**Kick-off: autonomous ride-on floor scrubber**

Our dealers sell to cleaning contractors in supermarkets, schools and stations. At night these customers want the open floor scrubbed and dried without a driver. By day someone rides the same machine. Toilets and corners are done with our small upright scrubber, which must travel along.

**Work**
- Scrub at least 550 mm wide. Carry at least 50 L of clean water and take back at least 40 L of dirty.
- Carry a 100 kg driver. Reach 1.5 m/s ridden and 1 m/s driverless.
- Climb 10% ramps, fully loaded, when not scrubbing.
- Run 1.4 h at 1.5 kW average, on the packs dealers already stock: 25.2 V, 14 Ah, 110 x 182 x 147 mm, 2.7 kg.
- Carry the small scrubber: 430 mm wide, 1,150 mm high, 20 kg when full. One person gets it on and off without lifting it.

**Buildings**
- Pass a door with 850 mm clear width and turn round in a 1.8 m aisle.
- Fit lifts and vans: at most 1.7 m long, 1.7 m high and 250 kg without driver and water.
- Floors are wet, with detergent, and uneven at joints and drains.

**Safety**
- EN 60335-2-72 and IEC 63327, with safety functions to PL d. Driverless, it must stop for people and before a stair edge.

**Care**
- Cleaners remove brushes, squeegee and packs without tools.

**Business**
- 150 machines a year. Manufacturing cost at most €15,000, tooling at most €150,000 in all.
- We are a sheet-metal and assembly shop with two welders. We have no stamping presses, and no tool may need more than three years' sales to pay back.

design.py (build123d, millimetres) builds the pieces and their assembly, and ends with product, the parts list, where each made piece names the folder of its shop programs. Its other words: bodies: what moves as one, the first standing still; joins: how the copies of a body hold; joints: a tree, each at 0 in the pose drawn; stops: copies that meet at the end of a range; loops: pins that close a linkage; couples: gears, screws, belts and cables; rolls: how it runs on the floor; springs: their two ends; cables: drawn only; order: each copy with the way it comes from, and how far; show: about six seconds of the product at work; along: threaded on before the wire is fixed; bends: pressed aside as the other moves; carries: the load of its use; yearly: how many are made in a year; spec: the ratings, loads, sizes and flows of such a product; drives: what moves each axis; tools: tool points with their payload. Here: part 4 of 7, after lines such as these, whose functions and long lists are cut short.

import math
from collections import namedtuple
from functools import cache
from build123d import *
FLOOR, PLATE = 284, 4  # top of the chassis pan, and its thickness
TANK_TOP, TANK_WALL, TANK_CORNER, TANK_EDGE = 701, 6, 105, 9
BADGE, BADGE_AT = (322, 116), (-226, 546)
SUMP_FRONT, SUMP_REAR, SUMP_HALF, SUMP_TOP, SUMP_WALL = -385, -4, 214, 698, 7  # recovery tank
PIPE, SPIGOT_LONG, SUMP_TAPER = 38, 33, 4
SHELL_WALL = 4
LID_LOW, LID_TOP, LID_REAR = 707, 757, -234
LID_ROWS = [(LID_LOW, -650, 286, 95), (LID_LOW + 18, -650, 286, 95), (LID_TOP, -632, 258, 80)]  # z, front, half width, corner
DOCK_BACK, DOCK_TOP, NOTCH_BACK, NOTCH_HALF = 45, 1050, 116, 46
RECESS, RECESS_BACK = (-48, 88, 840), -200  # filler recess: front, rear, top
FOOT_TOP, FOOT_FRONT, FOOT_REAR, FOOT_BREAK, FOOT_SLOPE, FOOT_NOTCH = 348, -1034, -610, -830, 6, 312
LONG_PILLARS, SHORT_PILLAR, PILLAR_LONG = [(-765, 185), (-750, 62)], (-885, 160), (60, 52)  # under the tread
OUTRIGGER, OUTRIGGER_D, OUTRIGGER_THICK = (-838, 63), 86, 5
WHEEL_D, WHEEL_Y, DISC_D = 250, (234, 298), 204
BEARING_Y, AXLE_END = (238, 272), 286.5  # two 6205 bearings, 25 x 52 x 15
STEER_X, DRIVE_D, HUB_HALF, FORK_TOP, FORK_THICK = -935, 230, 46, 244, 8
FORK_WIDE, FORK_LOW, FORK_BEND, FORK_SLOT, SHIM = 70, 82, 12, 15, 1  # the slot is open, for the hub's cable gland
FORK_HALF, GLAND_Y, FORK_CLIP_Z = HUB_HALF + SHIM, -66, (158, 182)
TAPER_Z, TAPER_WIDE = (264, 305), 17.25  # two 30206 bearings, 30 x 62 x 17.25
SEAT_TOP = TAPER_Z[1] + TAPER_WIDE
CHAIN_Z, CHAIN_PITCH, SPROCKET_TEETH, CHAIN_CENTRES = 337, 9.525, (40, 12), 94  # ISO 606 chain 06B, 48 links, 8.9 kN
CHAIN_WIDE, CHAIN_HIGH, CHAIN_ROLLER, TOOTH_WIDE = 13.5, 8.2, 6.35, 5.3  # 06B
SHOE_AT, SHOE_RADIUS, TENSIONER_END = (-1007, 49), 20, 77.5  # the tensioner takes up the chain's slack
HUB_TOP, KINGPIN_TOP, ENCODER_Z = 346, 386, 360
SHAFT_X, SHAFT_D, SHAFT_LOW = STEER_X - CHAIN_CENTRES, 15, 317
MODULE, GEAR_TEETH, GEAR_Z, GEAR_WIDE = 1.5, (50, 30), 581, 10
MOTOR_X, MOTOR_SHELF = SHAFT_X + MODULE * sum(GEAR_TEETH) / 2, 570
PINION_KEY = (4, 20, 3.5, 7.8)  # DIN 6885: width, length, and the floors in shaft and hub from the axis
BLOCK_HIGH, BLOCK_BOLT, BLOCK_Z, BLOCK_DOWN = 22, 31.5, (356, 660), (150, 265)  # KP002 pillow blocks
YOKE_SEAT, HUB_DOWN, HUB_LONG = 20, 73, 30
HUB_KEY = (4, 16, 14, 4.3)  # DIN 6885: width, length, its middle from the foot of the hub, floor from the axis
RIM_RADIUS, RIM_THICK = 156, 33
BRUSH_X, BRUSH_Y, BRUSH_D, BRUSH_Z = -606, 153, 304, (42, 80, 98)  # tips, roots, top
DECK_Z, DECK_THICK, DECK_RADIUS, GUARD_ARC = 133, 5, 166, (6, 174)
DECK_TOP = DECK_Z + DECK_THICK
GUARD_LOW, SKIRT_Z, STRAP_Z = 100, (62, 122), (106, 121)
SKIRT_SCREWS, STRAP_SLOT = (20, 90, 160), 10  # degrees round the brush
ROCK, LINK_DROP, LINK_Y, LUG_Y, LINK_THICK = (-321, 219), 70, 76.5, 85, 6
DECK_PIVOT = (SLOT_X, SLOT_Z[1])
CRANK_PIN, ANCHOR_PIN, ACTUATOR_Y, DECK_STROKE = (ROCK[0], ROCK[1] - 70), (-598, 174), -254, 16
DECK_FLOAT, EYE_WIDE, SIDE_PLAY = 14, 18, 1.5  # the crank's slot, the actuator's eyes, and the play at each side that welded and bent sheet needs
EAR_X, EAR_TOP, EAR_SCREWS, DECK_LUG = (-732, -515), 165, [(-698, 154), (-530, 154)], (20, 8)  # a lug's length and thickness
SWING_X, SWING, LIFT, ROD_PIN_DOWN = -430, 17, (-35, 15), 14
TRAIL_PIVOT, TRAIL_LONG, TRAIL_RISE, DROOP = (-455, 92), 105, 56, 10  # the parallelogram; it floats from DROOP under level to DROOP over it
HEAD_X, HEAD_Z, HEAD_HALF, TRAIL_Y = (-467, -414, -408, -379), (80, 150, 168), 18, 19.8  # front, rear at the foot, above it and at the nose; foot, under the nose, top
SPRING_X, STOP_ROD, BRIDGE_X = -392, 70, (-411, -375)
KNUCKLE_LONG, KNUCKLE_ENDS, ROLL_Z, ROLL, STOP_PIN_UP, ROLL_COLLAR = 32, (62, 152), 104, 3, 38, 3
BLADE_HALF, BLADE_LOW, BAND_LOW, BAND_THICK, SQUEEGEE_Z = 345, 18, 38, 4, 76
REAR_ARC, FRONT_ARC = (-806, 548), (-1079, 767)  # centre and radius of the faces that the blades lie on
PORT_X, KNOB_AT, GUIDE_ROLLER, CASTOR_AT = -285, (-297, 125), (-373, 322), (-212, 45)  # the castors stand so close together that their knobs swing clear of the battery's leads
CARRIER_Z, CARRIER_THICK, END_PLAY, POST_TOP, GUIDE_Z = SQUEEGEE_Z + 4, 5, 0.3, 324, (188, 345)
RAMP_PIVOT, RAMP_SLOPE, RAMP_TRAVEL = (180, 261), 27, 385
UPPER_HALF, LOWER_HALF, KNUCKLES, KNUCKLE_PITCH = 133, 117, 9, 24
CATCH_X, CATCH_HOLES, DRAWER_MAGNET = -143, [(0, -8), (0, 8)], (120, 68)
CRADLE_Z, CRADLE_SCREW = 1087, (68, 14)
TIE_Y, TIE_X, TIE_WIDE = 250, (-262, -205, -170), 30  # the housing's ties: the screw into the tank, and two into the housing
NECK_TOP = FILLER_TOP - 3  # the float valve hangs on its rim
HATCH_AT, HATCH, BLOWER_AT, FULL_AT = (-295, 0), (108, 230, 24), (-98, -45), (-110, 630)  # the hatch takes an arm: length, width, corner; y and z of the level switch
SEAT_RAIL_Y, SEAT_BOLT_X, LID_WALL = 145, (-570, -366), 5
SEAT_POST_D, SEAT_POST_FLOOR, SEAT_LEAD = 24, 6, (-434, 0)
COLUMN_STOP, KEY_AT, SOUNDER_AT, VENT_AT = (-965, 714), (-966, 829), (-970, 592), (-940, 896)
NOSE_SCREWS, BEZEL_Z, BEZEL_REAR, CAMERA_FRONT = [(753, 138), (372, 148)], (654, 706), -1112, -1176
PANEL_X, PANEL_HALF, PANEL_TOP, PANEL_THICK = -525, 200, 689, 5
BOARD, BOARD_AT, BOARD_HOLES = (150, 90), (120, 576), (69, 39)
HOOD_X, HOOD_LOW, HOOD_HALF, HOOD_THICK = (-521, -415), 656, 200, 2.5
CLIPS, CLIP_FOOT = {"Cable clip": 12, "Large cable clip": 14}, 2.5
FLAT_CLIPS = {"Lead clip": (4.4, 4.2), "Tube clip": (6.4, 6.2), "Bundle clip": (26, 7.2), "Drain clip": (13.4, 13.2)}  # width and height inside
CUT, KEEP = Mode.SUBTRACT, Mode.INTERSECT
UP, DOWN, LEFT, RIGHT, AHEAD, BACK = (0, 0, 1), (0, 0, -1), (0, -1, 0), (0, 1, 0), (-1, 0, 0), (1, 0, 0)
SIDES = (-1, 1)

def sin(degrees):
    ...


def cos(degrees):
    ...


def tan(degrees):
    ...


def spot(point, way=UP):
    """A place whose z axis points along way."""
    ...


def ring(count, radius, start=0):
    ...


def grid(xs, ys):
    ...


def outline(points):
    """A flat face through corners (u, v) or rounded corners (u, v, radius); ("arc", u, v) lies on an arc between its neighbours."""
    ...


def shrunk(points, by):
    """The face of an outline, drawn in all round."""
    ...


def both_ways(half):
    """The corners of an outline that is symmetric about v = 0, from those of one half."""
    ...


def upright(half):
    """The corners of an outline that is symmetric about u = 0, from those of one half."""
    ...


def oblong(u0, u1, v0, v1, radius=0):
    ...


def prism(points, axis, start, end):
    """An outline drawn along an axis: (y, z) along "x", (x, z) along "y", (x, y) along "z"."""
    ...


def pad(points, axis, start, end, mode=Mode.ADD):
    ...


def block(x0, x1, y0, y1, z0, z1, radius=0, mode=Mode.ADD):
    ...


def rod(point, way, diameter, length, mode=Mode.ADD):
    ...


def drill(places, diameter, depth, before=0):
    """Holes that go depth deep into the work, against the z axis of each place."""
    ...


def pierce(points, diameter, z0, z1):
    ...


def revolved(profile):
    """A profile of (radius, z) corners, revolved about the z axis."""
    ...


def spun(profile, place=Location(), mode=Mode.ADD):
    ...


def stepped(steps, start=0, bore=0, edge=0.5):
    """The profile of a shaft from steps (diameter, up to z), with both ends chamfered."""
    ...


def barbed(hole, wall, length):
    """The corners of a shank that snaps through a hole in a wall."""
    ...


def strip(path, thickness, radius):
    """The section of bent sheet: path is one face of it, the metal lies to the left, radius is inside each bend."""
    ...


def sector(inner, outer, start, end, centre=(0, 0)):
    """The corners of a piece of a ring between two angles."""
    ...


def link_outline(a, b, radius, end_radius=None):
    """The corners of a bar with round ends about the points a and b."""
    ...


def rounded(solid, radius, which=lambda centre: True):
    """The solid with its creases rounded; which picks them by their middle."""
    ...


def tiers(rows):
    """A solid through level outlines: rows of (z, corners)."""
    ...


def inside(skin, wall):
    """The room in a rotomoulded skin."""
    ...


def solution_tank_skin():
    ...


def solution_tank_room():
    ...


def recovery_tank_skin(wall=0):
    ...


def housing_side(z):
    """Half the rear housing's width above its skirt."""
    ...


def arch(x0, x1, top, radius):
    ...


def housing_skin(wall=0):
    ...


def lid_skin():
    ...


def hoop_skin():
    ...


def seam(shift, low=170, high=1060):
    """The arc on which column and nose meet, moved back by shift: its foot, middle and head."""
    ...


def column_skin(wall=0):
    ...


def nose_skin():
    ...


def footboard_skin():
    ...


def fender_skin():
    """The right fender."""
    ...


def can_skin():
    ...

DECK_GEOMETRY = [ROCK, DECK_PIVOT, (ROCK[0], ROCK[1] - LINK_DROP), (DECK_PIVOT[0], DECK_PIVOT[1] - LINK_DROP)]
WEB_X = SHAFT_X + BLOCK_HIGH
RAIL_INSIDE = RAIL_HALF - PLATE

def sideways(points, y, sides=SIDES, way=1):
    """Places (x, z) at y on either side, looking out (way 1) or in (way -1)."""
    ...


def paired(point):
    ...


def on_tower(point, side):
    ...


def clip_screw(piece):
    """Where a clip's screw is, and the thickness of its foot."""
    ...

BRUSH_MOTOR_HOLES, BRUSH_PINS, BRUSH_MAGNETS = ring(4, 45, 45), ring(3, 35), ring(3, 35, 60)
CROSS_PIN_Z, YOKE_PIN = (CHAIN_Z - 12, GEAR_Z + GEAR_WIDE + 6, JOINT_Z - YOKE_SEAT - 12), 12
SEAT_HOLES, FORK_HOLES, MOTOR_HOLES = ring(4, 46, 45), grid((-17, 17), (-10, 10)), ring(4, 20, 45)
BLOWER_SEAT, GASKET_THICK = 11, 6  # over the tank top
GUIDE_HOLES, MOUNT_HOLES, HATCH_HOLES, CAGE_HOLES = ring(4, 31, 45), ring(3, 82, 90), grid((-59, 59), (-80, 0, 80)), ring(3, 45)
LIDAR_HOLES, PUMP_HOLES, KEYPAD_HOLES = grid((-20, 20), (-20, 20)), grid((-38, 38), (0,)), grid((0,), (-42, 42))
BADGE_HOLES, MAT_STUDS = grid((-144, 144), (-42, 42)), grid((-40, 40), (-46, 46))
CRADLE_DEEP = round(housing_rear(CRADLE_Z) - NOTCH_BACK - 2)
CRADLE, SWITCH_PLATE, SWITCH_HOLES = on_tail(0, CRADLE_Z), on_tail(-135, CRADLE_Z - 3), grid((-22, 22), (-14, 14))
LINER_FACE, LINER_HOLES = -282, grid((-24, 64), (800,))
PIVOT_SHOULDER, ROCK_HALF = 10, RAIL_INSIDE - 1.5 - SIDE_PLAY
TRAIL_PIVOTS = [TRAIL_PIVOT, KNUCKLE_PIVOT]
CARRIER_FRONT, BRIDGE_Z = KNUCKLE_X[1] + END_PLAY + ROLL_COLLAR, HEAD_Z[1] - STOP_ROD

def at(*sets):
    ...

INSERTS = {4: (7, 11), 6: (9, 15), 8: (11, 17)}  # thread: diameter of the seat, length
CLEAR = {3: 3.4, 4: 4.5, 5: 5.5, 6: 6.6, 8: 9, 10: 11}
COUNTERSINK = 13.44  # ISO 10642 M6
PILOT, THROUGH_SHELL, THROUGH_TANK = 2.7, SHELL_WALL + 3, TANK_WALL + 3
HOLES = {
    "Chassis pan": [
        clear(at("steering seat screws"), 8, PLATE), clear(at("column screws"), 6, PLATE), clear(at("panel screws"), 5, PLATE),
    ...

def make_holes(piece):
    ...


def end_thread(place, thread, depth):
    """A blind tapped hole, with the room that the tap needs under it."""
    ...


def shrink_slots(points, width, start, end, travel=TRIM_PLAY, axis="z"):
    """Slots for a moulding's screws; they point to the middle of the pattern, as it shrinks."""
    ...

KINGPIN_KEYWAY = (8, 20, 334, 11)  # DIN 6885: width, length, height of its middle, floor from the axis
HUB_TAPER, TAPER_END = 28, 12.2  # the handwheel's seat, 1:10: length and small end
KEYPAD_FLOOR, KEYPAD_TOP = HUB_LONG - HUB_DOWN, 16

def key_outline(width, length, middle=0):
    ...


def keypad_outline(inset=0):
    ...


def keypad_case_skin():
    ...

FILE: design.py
def make_keypad_case():
    with BuildPart() as part:
        add(keypad_case_skin())
        add(tiers([(-17, keypad_outline(4)), (KEYPAD_TOP - 2, keypad_outline(3.5))]), mode=CUT)
        pad(keypad_outline(2), "z", KEYPAD_TOP - 2, KEYPAD_TOP, CUT)
        spun([(0, KEYPAD_FLOOR + 3), (48, KEYPAD_FLOOR + 3), (52, -16), (0, -16)], mode=CUT)
        spun([(0, KEYPAD_FLOOR), (16, KEYPAD_FLOOR), (16.2, KEYPAD_FLOOR + 3), (0, KEYPAD_FLOOR + 3)], mode=CUT)
        pierce(KEYPAD_HOLES, CLEAR[5], KEYPAD_FLOOR, KEYPAD_FLOOR + 3)
    return part.part


# ---------------------------------------------------------------- brush deck

def make_deck_plate():
    with BuildPart() as part:
        for s in SIDES:
            rod((BRUSH_X, s * BRUSH_Y, DECK_Z), UP, 2 * DECK_RADIUS + 4, DECK_THICK)
        block(BRUSH_X - 105, BRUSH_X + 105, -60, 60, DECK_Z, DECK_TOP)
        make_holes("Deck plate")
    return part.part


def hoop_band(name, inner, thickness, z0, z1, trim=0):
    with BuildPart() as part:
        pad(sector(inner, inner + thickness, GUARD_ARC[0] + trim, GUARD_ARC[1] - trim), "z", z0, z1)
        make_holes(name)
    return part.part


def make_deck_guard():
    return hoop_band("Deck guard", DECK_RADIUS - DECK_THICK, DECK_THICK, GUARD_LOW, DECK_Z)


def make_deck_skirt():
    return hoop_band("Deck skirt", DECK_RADIUS, 3, *SKIRT_Z)


def make_skirt_strap():
    middle = sum(STRAP_Z) / 2
    with BuildPart() as part:
        add(hoop_band("Skirt strap", DECK_RADIUS + 3, 1.5, *STRAP_Z, 2))
        for angle in SKIRT_SCREWS:
            pad(sector(DECK_RADIUS, DECK_RADIUS + 6, angle - STRAP_SLOT / 2, angle + STRAP_SLOT / 2), "z", middle - CLEAR[4] / 2, middle + CLEAR[4] / 2, CUT)
    return part.part


def make_deck_bridge():
    x, z = DECK_PIVOT
    with BuildPart() as part:
        pad(strip([(LUG_Y, z + 15), (LUG_Y, DECK_TOP + 5), (-LUG_Y, DECK_TOP + 5), (-LUG_Y, z + 15)], 5, 5), "x", x - 28, x + 28)
        pad([(x - 28, DECK_Z), (x + 28, DECK_Z), (x + 28, z - 60), (x + 14, z + 15, 10), (x - 14, z + 15, 10), (x - 28, z - 60)], "y", -95, 95, KEEP)
        make_holes("Deck bridge")
    return part.part


def make_deck_ear():
    (x, z), (front, rear) = DECK_PIVOT, EAR_X
    with BuildPart() as part:
        pad([(front, DECK_TOP), (rear, DECK_TOP), (rear, EAR_TOP, 8), (x + 15, EAR_TOP, 10), (x + 15, z + 13, 12), (x - 15, z + 13, 12), (x - 15, EAR_TOP, 10), (front, EAR_TOP, 8)], "y", 0, PLATE)
        make_holes("Deck ear")
    return part.part


def make_deck_lug():
    half, thick = DECK_LUG[0] / 2, DECK_LUG[1]
    with BuildPart() as part:
        pad(upright([(half, DECK_TOP), (half, EAR_TOP, 5)]), "y", 0, thick)
        make_holes("Deck lug")
    return part.part


BRUSH_HUB = stepped([(40, 0), (96, 18), (44, 27)], -8, bore=20.04)
MAGNET_POCKET = (15.1, 5)
BRUSH_KEYWAY = (6, 12.8)  # DIN 6885: width, floor from the axis
ROCK_SHAFT, ROCK_THREAD = stepped([(20, ROCK_HALF)], -ROCK_HALF), 16


def make_brush_hub():
    with BuildPart() as part:
        spun(BRUSH_HUB)
        block(0, BRUSH_KEYWAY[1], -BRUSH_KEYWAY[0] / 2, BRUSH_KEYWAY[0] / 2, -8, 27, mode=CUT)
        pierce(BRUSH_MAGNETS, MAGNET_POCKET[0], 0, MAGNET_POCKET[1])
        make_holes("Brush hub")
    return part.part


def make_rock_shaft():
    with BuildPart() as part:
        spun(ROCK_SHAFT)
        end_thread(Pos(0, 0, ROCK_HALF), 8, ROCK_THREAD)
        end_thread(spot((0, 0, -ROCK_HALF), DOWN), 8, ROCK_THREAD)
    return part.part


def flat_link(name, a, b, radius, end_radius):
    with BuildPart() as part:
        pad(link_outline(a, b, radius, end_radius), "y", 0, LINK_THICK)
        make_holes(name)
    return part.part


def make_lift_arm():
    return flat_link("Lift arm", ROCK, DECK_PIVOT, 20, 13)


def make_lift_crank():  # raised, the deck hangs on the front end of the slot; on the floor the pin runs on in it, and the deck floats on its weight
    (x, z), top = CRANK_PIN, ROCK[1]
    with BuildPart() as part:
        pad([(x - 20, top + 20, 19), (x - 20, top - 20, 60), (x - 14, z - 14, 12), (x + DECK_FLOAT + 14, z - 14, 12), (x + DECK_FLOAT + 14, z + 14, 20), (x + 20, top + 20, 19)], "y", 0, LINK_THICK)
        pad(link_outline((x + 0.1, z), (x + DECK_FLOAT - 0.1, z), 5.1), "y", -1, LINK_THICK + 1, CUT)
        make_holes("Lift crank")
    return part.part


def make_lower_link():
    return flat_link("Lower link", *DECK_GEOMETRY[2:], 13, 13)


def make_actuator_anchor():
    x, z = ANCHOR_PIN
    with BuildPart() as part:
        pad([(x - 14, 250, 6), (x - 14, z - 14, 12), (x + 14, z - 14, 12), (x + 22, 205, 12), (-458, 212, 6), (-458, 250, 6)], "y", -RAIL_INSIDE, OUTRIGGER_THICK - RAIL_INSIDE)
        make_holes("Actuator anchor")
    return part.part


# ---------------------------------------------------------------- squeegee

SQUEEGEE_GUIDE = stepped([(48, FLOOR), (76, GUIDE_Z[1])], GUIDE_Z[0], bore=24.15, edge=1)
JOURNAL = 19.94  # in the sleeve bushes
SQUEEGEE_POST = stepped([(JOURNAL, HEAD_Z[2] + END_PLAY), (24, POST_TOP)], HEAD_Z[0], edge=0.8)
POST_SOCKET = (14.25, 26)  # for the actuator's rod: diameter, depth
ROLL_PIN_END = ROLL_COLLAR + END_PLAY + KNUCKLE_LONG
ROLL_PIN = stepped([(16, 0), (28, ROLL_COLLAR), (JOURNAL, ROLL_PIN_END)], -CARRIER_THICK, edge=0.8)
SPRING = {"wire": 2, "outer": 22, "active_coils": 10, "free_length": 88}  # 53 N at work, which is 32 N on the blades
SPRING_FITTED = STOP_ROD - LINK_THICK
CUFF, PORT_LONG = 36.8, 28


def blade_arc(arc, inner, outer, shorter=0):
    angle = math.degrees(math.asin((BLADE_HALF - shorter) / arc[1]))
    return sector(arc[1] + inner, arc[1] + outer, -angle, angle, (arc[0], 0))


def blade_band(name, arc, inner, outer, low, shorter=0):
    with BuildPart() as part:
        pad(blade_arc(arc, inner, outer, shorter), "z", low, SQUEEGEE_Z)
        make_holes(name)
    return part.part


def make_rear_band():
    return blade_band("Rear band", REAR_ARC, -BAND_THICK, 0, BAND_LOW, 8)


def make_front_band():
    return blade_band("Front band", FRONT_ARC, 0, BAND_THICK, BAND_LOW, 8)


def make_rear_blade():
    return blade_band("Rear blade", REAR_ARC, 0, 4, BLADE_LOW)


def make_front_blade():
    with BuildPart() as part:
        add(blade_band("Front blade", FRONT_ARC, -3, 0, BLADE_LOW))
        for angle in (-20, -12, -4, 4, 12, 20):  # notches that let the water in
            pad(sector(FRONT_ARC[1] - 4, FRONT_ARC[1] + 1, angle - 0.3, angle + 0.3, (FRONT_ARC[0], 0)), "z", BLADE_LOW, BLADE_LOW + 10, CUT)
    return part.part


def make_rear_blade_strap():
    return blade_band("Rear blade strap", REAR_ARC, 4, 5.5, BAND_LOW - 3, 12)


def make_front_blade_strap():
    return blade_band("Front blade strap", FRONT_ARC, -4.5, -3, BAND_LOW - 3, 12)


def make_squeegee_top():
    x, y = CASTOR_AT
    with BuildPart() as part:
        pad([*blade_arc(REAR_ARC, 0, 6, 8)[:3], *blade_arc(FRONT_ARC, -5, 0, 6)[3:]], "z", SQUEEGEE_Z, CARRIER_Z)
        for s in SIDES:
            pad(link_outline((PORT_X + 5, s * y), (x, s * y), 24, 14), "z", SQUEEGEE_Z, CARRIER_Z)
        make_holes("Squeegee top")
    return part.part


def make_suction_port():
    with BuildPart() as part:
        spun(stepped([(PIPE, PORT_LONG)], bore=PIPE - 3, edge=0))
    return part.part


def make_squeegee_carrier():  # its slots are open to the rear, so that a snagged squeegee pulls off
    (x, y), front, top = KNOB_AT, CARRIER_FRONT, ROLL_Z + STOP_PIN_UP + 14
    with BuildPart() as part:
        pad(strip([(x + 14, CARRIER_Z + CARRIER_THICK), (front + CARRIER_THICK, CARRIER_Z + CARRIER_THICK), (front + CARRIER_THICK, top)], CARRIER_THICK, 6.5), "y", -y - 18, y + 18)
        pad(both_ways([(front - 1, 40), (front + 16, 40), (front + 16, y + 18, 10), (x + 14, y + 18, 8)]), "z", CARRIER_Z, top, KEEP)
        pad(upright([(y + 20, CARRIER_Z), (y + 20, CARRIER_Z + 6), (40, CARRIER_Z + 6), (40, ROLL_Z + 8, 10), (14, top, 8)]), "x", front - 1, x + 15, KEEP)
        for point, width in (((PORT_X, 0), 46), *[(knob, CLEAR[6]) for knob in paired(KNOB_AT)]):
            pad(link_outline(point, (point[0] + 40, point[1]), width / 2), "z", CARRIER_Z - 1, CARRIER_Z + 6, CUT)
        make_holes("Squeegee carrier")
    return part.part


def head_profile():
    """The swing head from the side. At the top of the float the arms' bridge meets its step."""
    (front, foot, back, nose), (low, under, top) = HEAD_X, HEAD_Z
    x, z = TRAIL_PIVOT
    step = z + (BRIDGE_Z + LINK_THICK - z + (back - x) * sin(2 * DROOP)) / cos(2 * DROOP)
    return [(front, low, 6), (foot, low, 1), (foot, step, 4.5), (back, step), (back, under, 4.5), (nose, under, 1), (nose, top, 4), (front, top, 6)]


def make_swing_head():
    with BuildPart() as part:
        pad(head_profile(), "y", -HEAD_HALF, HEAD_HALF)
        make_holes("Swing head")
    return part.part


def make_trailing_arm():
    return flat_link("Trailing arm", *TRAIL_PIVOTS, 13, 13)


def make_arm_bridge():  # the spring presses on it; raised, the squeegee hangs by it on the head of the spring's rod
    with BuildPart() as part:
        block(*BRIDGE_X, -TRAIL_Y, TRAIL_Y, BRIDGE_Z, BRIDGE_Z + LINK_THICK)
        pad(link_outline((SPRING_X - 1.5, 0), (SPRING_X + 3, 0), 6.4), "z", BRIDGE_Z - 1, BRIDGE_Z + LINK_THICK + 1, CUT)
    return part.part


def make_knuckle():
    with BuildPart() as part:
        block(-KNUCKLE_LONG / 2, KNUCKLE_LONG / 2, -HEAD_HALF, HEAD_HALF, *KNUCKLE_ENDS)
        make_holes("Knuckle")
    return part.part


def make_roll_pin():
    with BuildPart() as part:
        spun(ROLL_PIN)
        end_thread(Pos(0, 0, ROLL_PIN_END), 10, 20)
    return part.part


def make_squeegee_guide():
    with BuildPart() as part:
        spun(SQUEEGEE_GUIDE)
        make_holes("Squeegee guide")
    return part.part


def make_squeegee_post():
    with BuildPart() as part:
        spun(SQUEEGEE_POST)
        radius, floor = POST_SOCKET[0] / 2, POST_TOP - POST_SOCKET[1]
        spun([(0, POST_TOP), (radius, POST_TOP), (radius, floor), (0, floor - radius * tan(31))], mode=CUT)
        end_thread(spot((0, 0, HEAD_Z[0]), DOWN), 10, 20)
        make_holes("Squeegee post")
    return part.part


def make_squeegee_spring():
    with BuildPart() as part:
        spun(stepped([(SPRING["outer"], SPRING_FITTED)], bore=SPRING["outer"] - 2 * SPRING["wire"], edge=0))
    return part.part


# ---------------------------------------------------------------- rotomoulded tanks and covers, with the openings that are routed in them

WALLS = {"Solution tank": TANK_WALL, "Recovery tank": SUMP_WALL, "Seat lid": LID_WALL, "Detergent can": 3}
COLUMN_WINDOW = [(-78, 265), (78, 265), (78, 984, 14), (-78, 984, 14)]  # (y, z)
COLUMN_FOOT = both_ways([(-1085, 78), (-990, 78), (-928, 75, 30), (-882, 50, 14)])
NOSE_WINDOW = oblong(-85, 85, 330, 800, 20)
CAMERA_WINDOW = oblong(-50, 50, sum(BEZEL_Z) / 2 - 17, sum(BEZEL_Z) / 2 + 17, 6)
VENT = (50, 6, -13)  # length, width, slant
HOUSING_OPENING = oblong(-202, 22, -190, 58, 20)
CAGE_D = 70


def hatch_outline(inset, centre=(0, 0)):
    u, v = HATCH[0] / 2 - inset, HATCH[1] / 2 - inset
    return oblong(centre[0] - u, centre[0] + u, centre[1] - v, centre[1] + v, HATCH[2] - inset)


def vent_place(side):
    return on_tower(VENT_AT, side) * Rot(0, 0, -side * VENT[2])


def cored(name, skin, room):
    """The skin with the seats of its inserts, and the room without their bosses."""
    wall, pins, bosses = WALLS.get(name, SHELL_WALL), [], []
    for places, d, depth, made in HOLES[name]:
        if made == "mould":
            pin, boss = (revolved([(0, top), (r, top), (r, -depth), ("arc", r * cos(45), -depth - r * sin(45)), (0, -depth - r)]) for r, top in ((d / 2, 2), (d / 2 + wall, 0)))
            pins, bosses = pins + [pin.moved(place) for place in places], bosses + [boss.moved(place) for place in places]
    return (skin.cut(*pins).solid(), room.cut(*bosses).solid()) if pins else (skin, room)


def moulding(name, skin, room=None):
    skin, room = cored(name, skin, room or inside(skin, WALLS.get(name, SHELL_WALL)))
    add(skin)
    add(room, mode=CUT)
    make_holes(name)


def make_solution_tank():
    with BuildPart() as part:
        moulding("Solution tank", solution_tank_skin(), solution_tank_room())
    return part.part


def make_recovery_tank():
    with BuildPart() as part:
        moulding("Recovery tank", recovery_tank_skin(), recovery_tank_skin(SUMP_WALL))
        pad(hatch_outline(0, HATCH_AT), "z", SUMP_TOP - THROUGH_TANK, SUMP_TOP + 1, CUT)
        pierce([BLOWER_AT], CAGE_D, SUMP_TOP - THROUGH_TANK, SUMP_TOP + 1)
    return part.part


def make_rear_housing():
    with BuildPart() as part:
        moulding("Rear housing", housing_skin(), housing_skin(SHELL_WALL))
        pad(HOUSING_OPENING, "z", LID_LOW - 1, LID_LOW + THROUGH_SHELL, CUT)
    return part.part


def make_seat_lid():
    with BuildPart() as part:
        moulding("Seat lid", lid_skin())
    return part.part


def make_hoop():
    with BuildPart() as part:
        moulding("Hoop", hoop_skin())
    return part.part


def make_column():
    with BuildPart() as part:
        moulding("Column", column_skin(), column_skin(SHELL_WALL))
        add(prism(COLUMN_WINDOW, "x", -1100, -900) & prism([*seam(-5), *seam(THROUGH_SHELL)[::-1]], "y", -100, 100), mode=CUT)
        pad(COLUMN_FOOT, "z", FLOOR - 1, FLOOR + THROUGH_SHELL, CUT)
        add([prism(link_outline((-(VENT[0] - VENT[1]) / 2, 0), ((VENT[0] - VENT[1]) / 2, 0), VENT[1] / 2), "z", -THROUGH_SHELL, 2).moved(vent_place(s)) for s in SIDES], mode=CUT)
    return part.part


def make_nose():
    with BuildPart() as part:
        moulding("Nose", nose_skin())
        add(prism(NOSE_WINDOW, "x", -1100, -900) & prism([*seam(-THROUGH_SHELL), *seam(5)[::-1]], "y", -100, 100), mode=CUT)
        pad(CAMERA_WINDOW, "x", CAMERA_FRONT - 15, CAMERA_FRONT + 16, CUT)
    return part.part


def make_footboard():
    with BuildPart() as part:
        moulding("Footboard", footboard_skin())
    return part.part


def make_right_fender():
    with BuildPart() as part:
        moulding("Right fender", fender_skin())
    return part.part


def make_left_fender():
    with BuildPart() as part:
        moulding("Left fender", mirror(fender_skin(), Plane.XZ, mode=Mode.PRIVATE).solid())
    return part.part


def make_detergent_can():
    with BuildPart() as part:
        moulding("Detergent can", can_skin())
    return part.part


# ---------------------------------------------------------------- fittings of the tanks and covers

FILLER_NECK = stepped([(44, 0), (70, 32), (50, 44), (60, NECK_TOP - TANK_TOP)], -TANK_WALL, bore=36, edge=1.5)  # DIN 61 thread, S60 x 6


def seat_post(foot):
    """A cup under each bolt of the seat, which reaches through the lid and stands on the tank below."""
    r, long = SEAT_POST_D / 2, LID_TOP - LID_WALL - foot
    return [(CLEAR[8] / 2, 0), (r - 0.5, 0), (r, 0.5), (r, long - 0.5), (r - 0.5, long), (8, long), (8, SEAT_POST_FLOOR), (CLEAR[8] / 2, SEAT_POST_FLOOR)]


def make_front_seat_post():
    with BuildPart() as part:
        spun(seat_post(TANK_TOP))
    return part.part


def make_rear_seat_post():
    with BuildPart() as part:
        spun(seat_post(SUMP_TOP))
    return part.part


def make_long_pillar():
    with BuildPart() as part:
        spun(stepped([(PIPE, PILLAR_LONG[0])], bore=PIPE - 6, edge=0))
    return part.part


def make_short_pillar():
    with BuildPart() as part:
        spun(stepped([(PIPE, PILLAR_LONG[1])], bore=PIPE - 6, edge=0))
    return part.part


def make_filler_neck():
    with BuildPart() as part:
        spun(FILLER_NECK)
    return part.part


def make_footboard_spacer():
    with BuildPart() as part:
        spun(stepped([(10, FOOT_NOTCH - FLOOR)], bore=7, edge=0))
    return part.part


def make_blower_gasket():  # the blower squeezes it by 30%
    with BuildPart() as part:
        spun(stepped([(78, GASKET_THICK)], bore=54, edge=0))
    return part.part


def make_housing_tie():  # holds the housing's front down on the tank against a pull on the hoop
    with BuildPart() as part:
        block(TIE_X[0] - 18, TIE_X[2] + 18, -TIE_WIDE / 2, TIE_WIDE / 2, 0, LID_LOW - TANK_TOP, 6)
        make_holes("Housing tie")
    return part.part


def make_side_plate():
    with BuildPart() as part:
        block(-BADGE[0] / 2, BADGE[0] / 2, -BADGE[1] / 2, BADGE[1] / 2, 0, 1.5, 16)
        shrink_slots(BADGE_HOLES, CLEAR[4], 0, 1.5)
    return part.part


def make_switch_plate():
    with BuildPart() as part:
        block(-28, 28, -20, 20, 0, 1.5, 5)
        make_holes("Switch plate")
        shrink_slots(SWITCH_HOLES, CLEAR[4], 0, 1.5)
    return part.part


def liner_block(front, back, inset, radius=0):
    """The recess's arch between two depths, drawn in by inset, and given draft toward back."""
    draft = abs(back - front) * tan(1)
    wires = [Plane.XZ.offset(-y).from_local_coords(shrunk(arch(*RECESS, 34), by)).outer_wire() for y, by in ((front, inset), (back, inset + draft))]
    solid = Solid.make_loft(wires, ruled=True)
    return rounded(solid, radius, lambda c: abs(c.Y - back) < 0.1 and c.Z > LID_LOW) if radius else solid


def behind_liner_hem():
    skirt = LID_ROWS[0][2] + 1
    return prism(upright([(skirt, 650), (skirt, LID_LOW + 19), (housing_side(LID_TOP) + 1, LID_TOP + 2), (housing_side(900) + 0.5, 900)]), "x", -100, 150)


def liner_hollow():
    return liner_block(LINER_FACE, RECESS_BACK - 3, 3.4, 5)


def make_recess_liner():
    with BuildPart() as part:
        add(liner_block(-240, LINER_FACE, -14.5))
        add(liner_block(-240, LINER_FACE + 3, -11.5), mode=CUT)
        add(behind_liner_hem(), mode=CUT)
        add(liner_block(LINER_FACE, RECESS_BACK, 0.4, 8))
        add(liner_hollow(), mode=CUT)
        pad([(-300, 600), (-300, LID_LOW), (-190, LID_LOW + 110 * tan(1)), (-190, 600)], "x", -100, 150, CUT)
        shrink_slots(LINER_HOLES, CLEAR[4], RECESS_BACK - 3, RECESS_BACK, axis="y")
    return part.part


def make_cradle():
    ear, half = CRADLE_SCREW[0] + 16, NOTCH_HALF - 0.7
    with BuildPart() as part:
        pad(strip([(-ear, 0), (-half, 0), (-half, -CRADLE_DEEP), (half, -CRADLE_DEEP), (half, 0), (ear, 0)], 5, 6), "y", -26, 26)
        shrink_slots(grid(*[(-v, v) for v in CRADLE_SCREW]), CLEAR[6], 0, 5)
    return part.part

def make_sensor_bezel():
    z = sum(BEZEL_Z) / 2
    with BuildPart() as part:
        add(inside(nose_skin(), -2.7))
        pad(oblong(-1250, BEZEL_REAR, *BEZEL_Z, 10), "y", -200, 200, KEEP)
        add(inside(nose_skin(), -0.2), mode=CUT)
        pad(oblong(-48.5, 48.5, z - 15.5, z + 15.5, 6), "x", CAMERA_FRONT - 5, CAMERA_FRONT + 28)
        pad(oblong(-45.3, 45.3, z - 12.8, z + 12.8, 4), "x", CAMERA_FRONT - 20, CAMERA_FRONT + 25, CUT)
        drill(at("camera screws"), CLEAR[3], 3)
        drill([spot((CAMERA_FRONT + 28, 0, z), BACK)], 12, 3)
        drill(at("bezel screws"), CLEAR[4], 4, before=1)
    return part.part


def make_electrical_panel():
    with BuildPart() as part:
        pad(strip([(PANEL_X + 22, PANEL_TOP), (PANEL_X - PANEL_THICK, PANEL_TOP), (PANEL_X - PANEL_THICK, FLOOR), (PANEL_X + 26, FLOOR)], PANEL_THICK, 1.5 * PANEL_THICK), "y", -PANEL_HALF, PANEL_HALF)
        block(PANEL_X + 14, PANEL_X + 40, -78, 88, FLOOR - 1, FLOOR + PANEL_THICK + 1, 4, CUT)
        make_holes("Electrical panel")
    return part.part


def make_splash_hood():  # keeps drips off the panel; it lifts off by two thumb screws, and the fuses lie right under it
    front, rear = HOOD_X
    with BuildPart() as part:
        pad(strip([(front, PANEL_TOP), (rear, PANEL_TOP), (rear, HOOD_LOW)], HOOD_THICK, 1.5 * HOOD_THICK), "y", -HOOD_HALF, HOOD_HALF)
        make_holes("Splash hood")
    return part.part


def make_vehicle_board():
    with BuildPart() as part:
        block(-BOARD[0] / 2, BOARD[0] / 2, -BOARD[1] / 2, BOARD[1] / 2, 0, 1.6)
        pierce(grid(*[(-v, v) for v in BOARD_HOLES]), 3.2, 0, 1.6)
    return part.part


# ---------------------------------------------------------------- standard parts

def hexagon(across, z0, z1, mode=Mode.ADD):
    pad(ring(6, across / 2 / cos(30)), "z", z0, z1, mode)


def shank(d, length):
    return [(d / 2, 0), (d / 2, 0.1 * d - length), (0.4 * d, -length), (0, -length)]


def make_button_screw(d, length):  # ISO 7380
    head, high, key = {3: (5.7, 1.65, 2), 4: (7.6, 2.2, 2.5), 5: (9.5, 2.75, 3), 6: (10.5, 3.3, 4), 8: (14, 4.4, 5)}[d]
    with BuildPart() as part:
        spun([(0, high), (0.37 * d, high), ("arc", 0.39 * head, 0.66 * high), (head / 2, 0.15 * high), (head / 2, 0), *shank(d, length)])
        hexagon(key, high * 0.35, high, CUT)
    return part.part


def make_flange_screw(length):  # ISO 7380-2 M6
    d, head, high, flange, rim, key = 6, 10, 3.3, 13.6, 1.2, 4
    with BuildPart() as part:
        spun([(0, high), (0.4 * d, high), ("arc", 0.39 * head, 0.76 * high), (head / 2, rim), (flange / 2, rim), (flange / 2, 0), *shank(d, length)])
        hexagon(key, high * 0.35, high, CUT)
    return part.part


def make_cap_screw(d, length):  # ISO 4762
    with BuildPart() as part:
        spun([(0, d), (4.5, d), (5, d - 0.5), (5, 0), *shank(d, length)])
        hexagon(5, d * 0.45, d, CUT)
    return part.part


def make_countersunk_screw():  # ISO 10642 M6 x 16
    with BuildPart() as part:
        spun([(0, 0), (COUNTERSINK / 2, 0), (3, 3 - COUNTERSINK / 2), *shank(6, 16)[1:]])
        hexagon(4, -2.5, 0, CUT)
    return part.part


def make_bolt(d, length):  # ISO 4017
    across, high = {8: (13, 5.3), 10: (16, 6.4)}[d]
    with BuildPart() as part:
        spun([(0, 0), *shank(d, length)])
        hexagon(across, 0, high)
    return part.part


def make_tapping_screw():  # 3.5 x 13
    with BuildPart() as part:
        spun([(0, 2.9), (2.2, 2.9), (3.3, 1.7), (3.3, 0), (1.75, 0), (1.75, -10.2), (0.35, -13), (0, -13)])
        block(-1.8, 1.8, -0.4, 0.4, 1.5, 3, mode=CUT)
        block(-0.4, 0.4, -1.8, 1.8, 1.5, 3, mode=CUT)
    return part.part


def make_set_screw():  # ISO 4026 M5 x 6
    with BuildPart() as part:
        spun([(0, 0), *shank(5, 6)])
        hexagon(2.5, -2.3, 0, CUT)
    return part.part


SHOULDER_THREADS = {6: (5, 9.5), 10: (8, 13), 12: (10, 16)}  # ISO 7379; shoulder: thread and its length


def shoulder(d, length):
    thread, long = SHOULDER_THREADS[d]
    return [(d / 2 - 0.02, 0), (d / 2 - 0.02, -length), (thread / 2, -length), (thread / 2, 0.5 - length - long), (thread / 2 - 0.5, -length - long), (0, -length - long)]


def make_shoulder_screw(d, length):
    head, high = {6: (10, 4.5), 10: (16, 7), 12: (18, 9)}[d]
    with BuildPart() as part:
        spun([(0, high), (head / 2 - 0.6, high), (head / 2, high - 0.6), (head / 2, 0), *shoulder(d, length)])
        hexagon(d / 2, high * 0.35, high, CUT)
    return part.part


def make_nut(d, across, high):  # a weld nut's pips and centring collar are left off
    with BuildPart() as part:
        hexagon(across, 0, high)
        pierce([(0, 0)], d, 0, high)
    return part.part


def make_ring(bore, outside, high, edge=0):
    with BuildPart() as part:
        spun(stepped([(outside, high)], bore=bore, edge=edge))
    return part.part


def make_clip(groove, outside, thick=0.7):  # DIN 6799
    with BuildPart() as part:
        spun(stepped([(outside, thick)], bore=groove, edge=0))
        block(0, outside, -0.42 * groove, 0.42 * groove, 0, thick, mode=CUT)
    return part.part


def make_ramp_catch():  # a leaf spring; the ramp's rod rides over its hump, and rests before it
    hump = RAMP_PIVOT[0] - RAMP_TRAVEL + 5 - CATCH_X
    with BuildPart() as part:
        pad(strip([(hump - 8, 10), (hump, 19.5), (-8, 0), (8, 0)], 0.8, 1.5), "y", -15, 15)
        pierce(CATCH_HOLES, CLEAR[3], 0, 1)
    return part.part


def make_clevis_pin(grip):
    return make_turned([(0, 4), (7, 4), (7, 0), (4.98, 0), *[(r, -grip - z) for r, z in ((4.98, 0), (4, 0), (4, 1.05), (4.98, 1.05), (4.98, 3), (4, 4), (0, 4))]])


def make_hose_clamp():
    with BuildPart() as part:
        spun(stepped([(46.4, 9)], bore=44.9, edge=0))
        block(22.7, 32, -10, 10, -1, 10, 2)
    return part.part


def make_grommet(hole):
    r, lip = hole / 2, hole / 20
    return make_turned([(r - 3, 2), (r + 3, 2), (r + 3, 0), (r, 0), (r, -PLATE), (r + lip, -PLATE), (r, -PLATE - 2), (r - 3, -PLATE - 2)])


def make_cable_clip(piece):
    r, (screw, foot) = CLIPS[piece] / 2 + 2, clip_screw(piece)
    with BuildPart() as part:
        pad([(-r, 0), (screw + 5, 0), (screw + 5, foot), (r, foot), (r, r), ("arc", 0, 2 * r), (-r, r)], "y", -6, 6)
        drill([spot((0, 6, r), RIGHT)], CLIPS[piece], 12)
        pierce([(screw, 0)], CLEAR[4], 0, foot)
    return part.part


def make_flat_clip(piece):
    (width, high), (screw, foot) = FLAT_CLIPS[piece], clip_screw(piece)
    with BuildPart() as part:
        pad(strip([(-width / 2, 0), (-width / 2, high), (width / 2, high), (width / 2, 0), (screw + 5, 0)], foot, 0.5), "y", -6, 6)
        pierce([(screw, 0)], CLEAR[4], 0, foot)
    return part.part


def make_insert(d):  # pressed in hot; its knurl, which is 0.6 over the seat and which the melt fills, is left out
    outside, length = INSERTS[d]
    with BuildPart() as part:
        spun([(d / 2, 0), (outside / 2 + 0.045, 0), (outside / 2 + 0.045, 1 - length), (outside / 2 - 1, -length), (0, -length), (0, 2 - length), (d / 2, 2 - length)])
    return part.part


def make_turned(profile):
    with BuildPart() as part:
        spun(profile)
    return part.part


FLANGED_BUSH = [(5.02, 1.5), (9, 1.5), (9, 0), (6.02, 0), (6.02, -5.5), (5.6, -6), (5.02, -6)]
STEM_BUMPER = [(0, LID_LOW - TANK_TOP), (8, LID_LOW - TANK_TOP), (10, 0), (4.2, 0), (4.2, -5.2), (5, -5.2), (3, -9), (0, -9)]
FOLD_PIN = [(0, 2), (4, 2), (4, 0), (2.5, 0), *[(r, -KNUCKLES * KNUCKLE_PITCH - z) for r, z in ((2.5, 0.3), (2, 0.3), (2, 1.05), (2.5, 1.05), (2, 3), (0, 3))]]
TANK_SEAL = [(9.5, 2), (16, 2), (16, 0), (13.1, 0), (13.1, -SUMP_WALL), (14, -SUMP_WALL), (12.5, -THROUGH_TANK), (9.5, -THROUGH_TANK)]  # its wall is squeezed from 3.6 to 3
THUMB_SCREW = [(0, 9.5), (7.5, 9.5), (8, 9), (8, 6), (4, 6), (4, 0), *shank(4, 8)]  # DIN 464 M4 x 8
DRAWER_POT = [(2, 0), (8, 0), (8, 9), (0, 9), (0, 5), (2, 5)]
REFILL_COUPLING = [(0, 3), (4, 3), (4, 7), (7, 7), (7, 0), *barbed(11, 2, 24), (0, -24)]
TAPER_CONE = [(15, 0), (25, 0), (26.5, 1.5), (22, 16), (15, 16)]
TAPER_CUP = [(26, TAPER_WIDE - 14), (31, TAPER_WIDE - 14), (31, TAPER_WIDE), (21.65, TAPER_WIDE)]
WALL_ROLLER = [(6.1, 0), (12, 0), (12, 2), (30, 2, 3), (30, 77, 3), (12, 77), (12, 79), (6.1, 79)]
OUTRIGGER_WHEEL = [(5.1, 0), (11, 0), (11, 2), (OUTRIGGER_D / 2, 2, 7), (OUTRIGGER_D / 2, 27.4, 7), (11, 27.4), (11, 29.4), (5.1, 29.4)]
GUIDE_ROLLER_PROFILE = [(5.1, 0), (11, 0), (11, 1), (50, 1, 4), (50, 11), (49, 12), (50, 13), (50, 23.4, 4), (37, 23.4), (35, 20), (13, 20), (11, 24.4), (5.1, 24.4)]
ULTRASONIC = [(0, 1), (8, 1), (9, 3), (19, 3), (21, 0), *barbed(24, SHELL_WALL, 18), (4, -18), (4, -22), (0, -22)]
GLIDE_STUD = [(0, 1.6), ("arc", 3.5, 1.3), (6.5, 0.5), (6.5, 0), (5.045, 0), (5.045, -4), (4.5, -4.5), (0, -4.5)]  # keeps the panel's paint off the pan as it slides
BLANKING_PLUG = [(0, 3), (19, 3), (21, 0), *barbed(24, SHELL_WALL, 9), (0, -9)]
STOP_BASE = [(6, 10), (14, 10), (15, 3), (20, 1.5), (20, 0), (11, 0), (11, -14), (10, -14), (10, -40), (0, -40), (0, 2), (6, 2)]
STOP_HEAD = [(0, 2), (6, 2), (6, 17), (14, 18), (16, 21), (16, 28, 5), (0, 31)]
PUSH_BUTTON = [(0, 4), (5, 4), (5, 2.5), (9, 2.5), (10, 0), *barbed(12, SHELL_WALL, 20), (0, -20)]
RUBBER_MOUNT = [(0, 25), (3, 25), (3, 15), (10, 15), (10, 0), (3, 0), (3, -10), (0, -10)]
FEED_NOZZLE = [(3, 22), (4.5, 22), (5.5, 17), (4.5, 17), (4.5, 5), (8, 5), (8, 0), *barbed(10, DECK_THICK, 9), (3, -9)]
CAN_CAP = [(0, 12), (24, 12, 2), (24, 0), *barbed(32, WALLS["Detergent can"], 8), (13, -8), (13, 9), (0, 9)]
LEVEL_SWITCH = [(0, 14), (6, 14), (6, 6), (14, 6), (14, 0), *barbed(20, THROUGH_TANK + 2, 16), (8, -16), (8, -48), (0, -48)]


# ---------------------------------------------------------------- bought units: wheels and drives

def make_rear_wheel():
    wide, radius, seat = WHEEL_Y[1] - WHEEL_Y[0], WHEEL_D / 2, 25.96
    z0, z1 = BEARING_Y[0] + 15 - WHEEL_Y[0], BEARING_Y[1] - WHEEL_Y[0]
    with BuildPart() as part:
        lip = [(DISC_D / 2 + 1, wide), (DISC_D / 2 - 0.5, wide - 1), (DISC_D / 2 + 0.2, wide - 1.8), (DISC_D / 2 + 0.2, wide - 4)]  # the disc snaps under it
        spun([(seat, 3), (36, 3), (40, 24), (92, 24), (98, 0), (radius, 0, 10), (radius, wide, 10), *lip, (seat, wide - 4), (seat, z1), (23, z1), (23, z0), (seat, z0)])
    return part.part


ALONG_Y = spot((0, 0, 0), RIGHT)


def make_hub_drive():  # its cable leaves by an angled gland
    with BuildPart() as part:
        spun([(0, -HUB_HALF), (28, -HUB_HALF), (28, -30), (70, -30), (70, 30), (28, 30), (28, HUB_HALF), (0, HUB_HALF)], ALONG_Y)
        rod((0, -HUB_HALF, 0), LEFT, FORK_SLOT - 1, -HUB_HALF - GLAND_Y)
        rod((0, GLAND_Y, -9), UP, 18, 19)
        drill(sideways(FORK_HOLES, HUB_HALF), 8, 15)
    return part.part


def make_drive_wheel():
    with BuildPart() as part:
        spun([(28.05, -38.5), (80, -38.5), (84, -36), (DRIVE_D / 2, -36, 12), (DRIVE_D / 2, 36, 12), (84, 36), (80, 38.5), (28.05, 38.5), (28.05, 30.1), (71, 30.1), (71, -30.1), (28.05, -30.1)], ALONG_Y)
    return part.part


def pitch_radius(teeth):
    return CHAIN_PITCH / 2 / sin(180 / teeth)


def sprocket_teeth(teeth):
    radius, roller = pitch_radius(teeth), CHAIN_ROLLER / 2
    rod((0, 0, -TOOTH_WIDE / 2), UP, 2 * radius + 6, TOOTH_WIDE)
    gap = prism([(radius + 3.5, -roller - 1), (radius, -roller), ("arc", radius - roller, 0), (radius, roller), (radius + 3.5, roller + 1)], "z", -TOOTH_WIDE, TOOTH_WIDE)
    add([gap.rotate(Axis.Z, 360 * k / teeth) for k in range(teeth)], mode=CUT)


def make_large_sprocket():
    with BuildPart() as part:
        sprocket_teeth(SPROCKET_TEETH[0])
        spun(stepped([(42, -8), (50, HUB_TOP - CHAIN_Z)], SEAT_TOP - CHAIN_Z))
        pierce([(0, 0)], 30.04, -20, 10)
        block(0, 18.3, -4.01, 4.01, -20, 10, mode=CUT)
    return part.part


def make_small_sprocket():
    with BuildPart() as part:
        sprocket_teeth(SPROCKET_TEETH[1])
        spun(stepped([(26, -TOOTH_WIDE / 2 + 0.5)], -19))
        pierce([(0, 0)], SHAFT_D + 0.04, -20, TOOTH_WIDE)
        drill([spot((-14, 0, CROSS_PIN_Z[0] - CHAIN_Z), AHEAD)], 5, 28)
    return part.part


def chain_line(out):
    """The corners of the line that lies so far outside the chain's pins: round the large sprocket, under the tensioner's shoe, and round the small sprocket."""
    large, small = [pitch_radius(teeth) + out for teeth in SPROCKET_TEETH]
    wheels = [(Vector(0, 0), large), (Vector(SHOE_AT[0] - STEER_X, SHOE_AT[1]), out - SHOE_RADIUS - CHAIN_HIGH / 2), (Vector(-CHAIN_CENTRES, 0), small)]
    normals = []
    for (a, r0), (b, r1) in zip(wheels, wheels[1:] + wheels[:1]):
        way, slope = (b - a).normalized(), (r0 - r1) / (b - a).length
        normals.append(way * slope + Vector(way.Y, -way.X) * math.sqrt(1 - slope ** 2))
    middles = [Vector(1, 0), (normals[0] + normals[1]).normalized(), Vector(-1, 0)]
    points = [centre + normal * radius for k, (centre, radius) in enumerate(wheels) for normal in (normals[k - 1], middles[k], normals[k])]
    return [("arc", p.X, p.Y) if k % 3 == 1 else (p.X, p.Y) for k, p in enumerate(points)]


def make_steering_chain():  # its rollers are left out
    with BuildPart() as part:
        pad(chain_line(CHAIN_HIGH / 2), "z", -CHAIN_WIDE / 2, CHAIN_WIDE / 2)
        pad(chain_line(-CHAIN_HIGH / 2), "z", -CHAIN_WIDE, CHAIN_WIDE, CUT)
        pad(chain_line(3.05), "z", -TOOTH_WIDE / 2 - 0.2, TOOTH_WIDE / 2 + 0.2, CUT)
    return part.part


def make_chain_tensioner():  # the shoe swivels on the end of the screw
    end = TENSIONER_END - SHOE_AT[1]
    with BuildPart() as part:
        pad([(-16, -6), (-16, -12), ("arc", 0, -SHOE_RADIUS), (16, -12), (16, -6)], "y", -8, 8)
        spun(stepped([(10, end)], -8))
        hexagon(5, end - 4, end, CUT)
    return part.part


def make_kingpin_key():  # DIN 6885 A
    width, length = KINGPIN_KEYWAY[:2]
    with BuildPart() as part:
        pad(link_outline((-(length - width) / 2, 0), ((length - width) / 2, 0), width / 2), "z", 0, 7)
    return part.part


def make_key(width, length):  # DIN 6885 A
    with BuildPart() as part:
        pad(key_outline(width, length), "x", -width, 0)
    return part.part


def make_kingpin_nut():  # KM5
    with BuildPart() as part:
        spun(stepped([(38, 7)], bore=25))
        with PolarLocations(19, 4):
            Box(4, 5, 16, mode=CUT)
    return part.part


def make_steering_encoder():
    wall = WEB_X + PLATE - STEER_X
    with BuildPart() as part:
        spun(stepped([(58, 22)], bore=26.2, edge=1))
        block(wall, -15, 12, 28, 18, 21)
        block(wall, wall + 5, 12, 30, 18, 34)
        drill([spot((wall, 22, 26), AHEAD)], 4, 5)
        rod((0, -26, 11), LEFT, 12, 10)
    return part.part


def make_pillow_block():
    with BuildPart() as part:
        pad(both_ways([(BLOCK_HIGH, 40), (BLOCK_HIGH - 6, 40), (BLOCK_HIGH - 6, 22, 3), (0, 19)]), "z", -8, 8)
        rod((0, 0, -8), UP, 38, 16)
        spun([(0, -8), (11.1, -8), (11.1, -4.05), (13.03, -4.05), (13.03, 4.05), (11.1, 4.05), (11.1, 8), (0, 8)], mode=CUT)
        drill([spot((BLOCK_HIGH - 6, s * BLOCK_BOLT, 0), AHEAD) for s in SIDES], 7, 6)
    return part.part


PILLOW_RING = stepped([(22, -4), (26, 4), (22, 14)], -8, bore=SHAFT_D)


def make_steering_motor():
    with BuildPart() as part:
        spun([(6.05, 2), (13, 2), (13, 0), (26, 0), (26, -62), (25, -62), (25, -146, 3), (0, -146), (0, -20), (6.05, -20)])
        pierce(MOTOR_HOLES, 5, -10, 0)
        block(-10, 10, -46, -20, -86, -64, 2)
    return part.part


def make_steering_motor_shaft():
    with BuildPart() as part:
        spun(stepped([(12, 34)], -20))
        pad(key_outline(*PINION_KEY[:2], GEAR_Z - MOTOR_SHELF + 1 + PINION_KEY[1] / 2), "x", PINION_KEY[2], 8, CUT)
    return part.part


def yoke(turn, way):
    """Half of the universal joint; its ears lie along y, or along x if turned."""
    with BuildPart() as part:
        spun([(0, way * 17), (14, way * 17), (14, way * 44), (SHAFT_D / 2 + 0.02, way * 44), (SHAFT_D / 2 + 0.02, way * YOKE_SEAT), (0, way * YOKE_SEAT)])
        ear = prism([(-5.5, way * 18), (-5.5, 0), ("arc", 0, -way * 5.5), (5.5, 0), (5.5, way * 18)], "y", -13, 13) - prism(oblong(-9, 9, -9.5, 9.5), "z", -17, 17) - Solid.make_cylinder(3.03, 30, Plane(spot((0, -15, 0), RIGHT)))
        add(ear.rotate(Axis.Z, turn))
        drill([spot((-15, 0, way * (YOKE_SEAT + YOKE_PIN)), AHEAD)], 5, 30)
    return part.part


def make_lower_yoke():
    return yoke(0, -1)


def make_upper_yoke():
    return yoke(90, 1)


def make_joint_cross():
    with BuildPart() as part:
        block(-5, 5, -5, 5, -4.5, 4.5)
        for place in (ALONG_Y, spot((0, 0, 0), BACK)):
            spun(stepped([(6, -9.4), (8, 9.4), (6, 13)], -13, edge=0), place)
    return part.part


def make_slip_ring():
    with BuildPart() as part:
        pad([(BLOCK_HIGH, -20), (BLOCK_HIGH, 20), (0, 20), ("arc", -20, 0), (0, -20)], "z", 0, 20)
        pierce([(0, 0)], 28.1, 0, 20)
        drill([spot((BLOCK_HIGH, s * 14, 10), BACK) for s in SIDES], 4, 6)
    return part.part


def make_handwheel():
    low, seat = -HUB_DOWN, HUB_LONG - HUB_DOWN
    with BuildPart() as part:
        Torus(RIM_RADIUS, RIM_THICK / 2)
        spun([(0, low), (38, low, 4), (58, low + 20, 14), (66, -24), (57, -24), (52, seat), (0, seat)])
        for angle in (180, 58, -58):
            add(Solid.make_loft([Plane.YZ.offset(x).from_local_coords(outline(oblong(-w, w, z - h, z + h, 0.8 * h)).outer_wire()) for x, z, w, h in ((57, -36, 26, 12), (112, -29, 19, 8), (RIM_RADIUS, -2, 17, 10))], ruled=True).rotate(Axis.Z, angle))
        add(prism(keypad_outline(-0.5), "z", -20.3, 17), mode=CUT)
        spun([(0, seat), (51, seat), (56, -20), (0, -20)], mode=CUT)
        spun([(0, low), (SHAFT_D / 2, low), (TAPER_END / 2, low + HUB_TAPER), (TAPER_END / 2, seat), (0, seat)], mode=CUT)
        block(-HUB_KEY[3] - HUB_KEY[0] - 0.2, 0, -HUB_KEY[0] / 2 - 0.01, HUB_KEY[0] / 2 + 0.01, low, seat, mode=CUT)
        pierce([(12.5, 0)], 5, low, seat)
        pierce(KEYPAD_HOLES, 5, seat - 9, seat)
    return part.part


def make_keypad():
    with BuildPart() as part:
        pad(keypad_outline(2.2), "z", 0, 2)
        for x, y in [*grid((-32, 0), (-45, -15, 15, 45)), *grid((28,), (-40, 0, 40)), *grid((56,), (-80, -58, 58, 80)), (-72, 0)]:
            rod((x, y, 2), UP, 16, 0.8)
        block(46, 66, -36, 36, 1.4, 2, 2, CUT)
        block(-40, 60, -45, 45, -8, 0)
    return part.part


def make_brush_motor():
    with BuildPart() as part:
        spun([(10.05, -4), (25, -4), (25, 0), (56, 0), (56, 52), (53, 54), (53, 122, 6), (0, 122), (0, 30), (10.05, 30)])
        pierce(BRUSH_MOTOR_HOLES, 8, 0, 14)
        block(-14, 14, 48, 64, 70, 96, 2)
    return part.part


def make_brush_motor_shaft():  # with its key
    end = BRUSH_Z[2] - 7.5 - DECK_TOP
    with BuildPart() as part:
        spun(stepped([(20, -13), (26, -5), (20, 30)], end))
        pad(link_outline((0, end + 6), (0, -19), 2.99), "x", 5, 12.5)
        pierce([(0, 0)], 10, end, end + 20)
    return part.part


def make_brush():
    tips, roots, top = BRUSH_Z
    with BuildPart() as part:
        spun([(20.1, top), (142, top, 5), (142, roots), (139, roots), (BRUSH_D / 2, tips), (62, tips), (66, roots), (20.1, roots)])
        gap = prism([(126, 0), (156, -6), (156, 6)], "z", tips - 1, roots - 1)
        add([gap.rotate(Axis.Z, 360 * k / 48) for k in range(48)], mode=CUT)
        pierce(BRUSH_PINS, 8.3, top - 12, top)
        pierce([(0, 0)], 96, top - 2, top)
        spun([(72, top), (98, top), (98, top - 8), (76, top - 8)], mode=CUT)  # a trough under the nozzle, and holes that lead the water to the tufts
        pierce(ring(6, 92), 10, tips, top)
    return part.part


def make_brush_plate():
    top = BRUSH_Z[2]
    with BuildPart() as part:
        spun(stepped([(96, top)], top - 2, bore=40.2, edge=0))
        pierce(BRUSH_PINS, 8.3, top - 2, top)
    return part.part


def make_deck_actuator():
    with BuildPart() as part:
        spun([(0, 14), (17, 14), (17, 150), (15, 152), (9.05, 152), (9.05, 40), (0, 40)], spot((0, 0, 0), BACK))
        pad(link_outline((0, 0), (0, 42), 19.5), "x", 14, 38)
        rod((38, 0, 42), BACK, 38, 72)
        pad([(15, 11), (0, 11), ("arc", -11, 0), (0, -11), (15, -11)], "y", -EYE_WIDE / 2, EYE_WIDE / 2)
        drill(sideways([(0, 0)], 10, (1,)), 10.05, 40)
    return part.part


def make_deck_actuator_rod():
    with BuildPart() as part:
        rod((-8, 0, 0), AHEAD, 17.9, 200)
        rod((0, -EYE_WIDE / 2, 0), RIGHT, 24, EYE_WIDE)
        drill(sideways([(0, 0)], 15, (1,)), 10.05, 40)
    return part.part


def make_squeegee_actuator():
    with BuildPart() as part:
        spun([(10.05, 0), (38, 0), (38, 8), (21, 8), (21, 150), (0, 150), (0, 120), (10.05, 120)])
        pad(link_outline((0, 0), (0, 44), 22), "z", 150, 176)
        rod((0, 44, 70), UP, 40, 80)
        pierce(GUIDE_HOLES, CLEAR[6], 0, 8)
    return part.part


def make_squeegee_actuator_rod():
    with BuildPart() as part:
        spun(stepped([(14, 0), (20, 120)], -ROD_PIN_DOWN - 8))
        drill([spot((8, 0, -ROD_PIN_DOWN), BACK)], 6, 16)
    return part.part
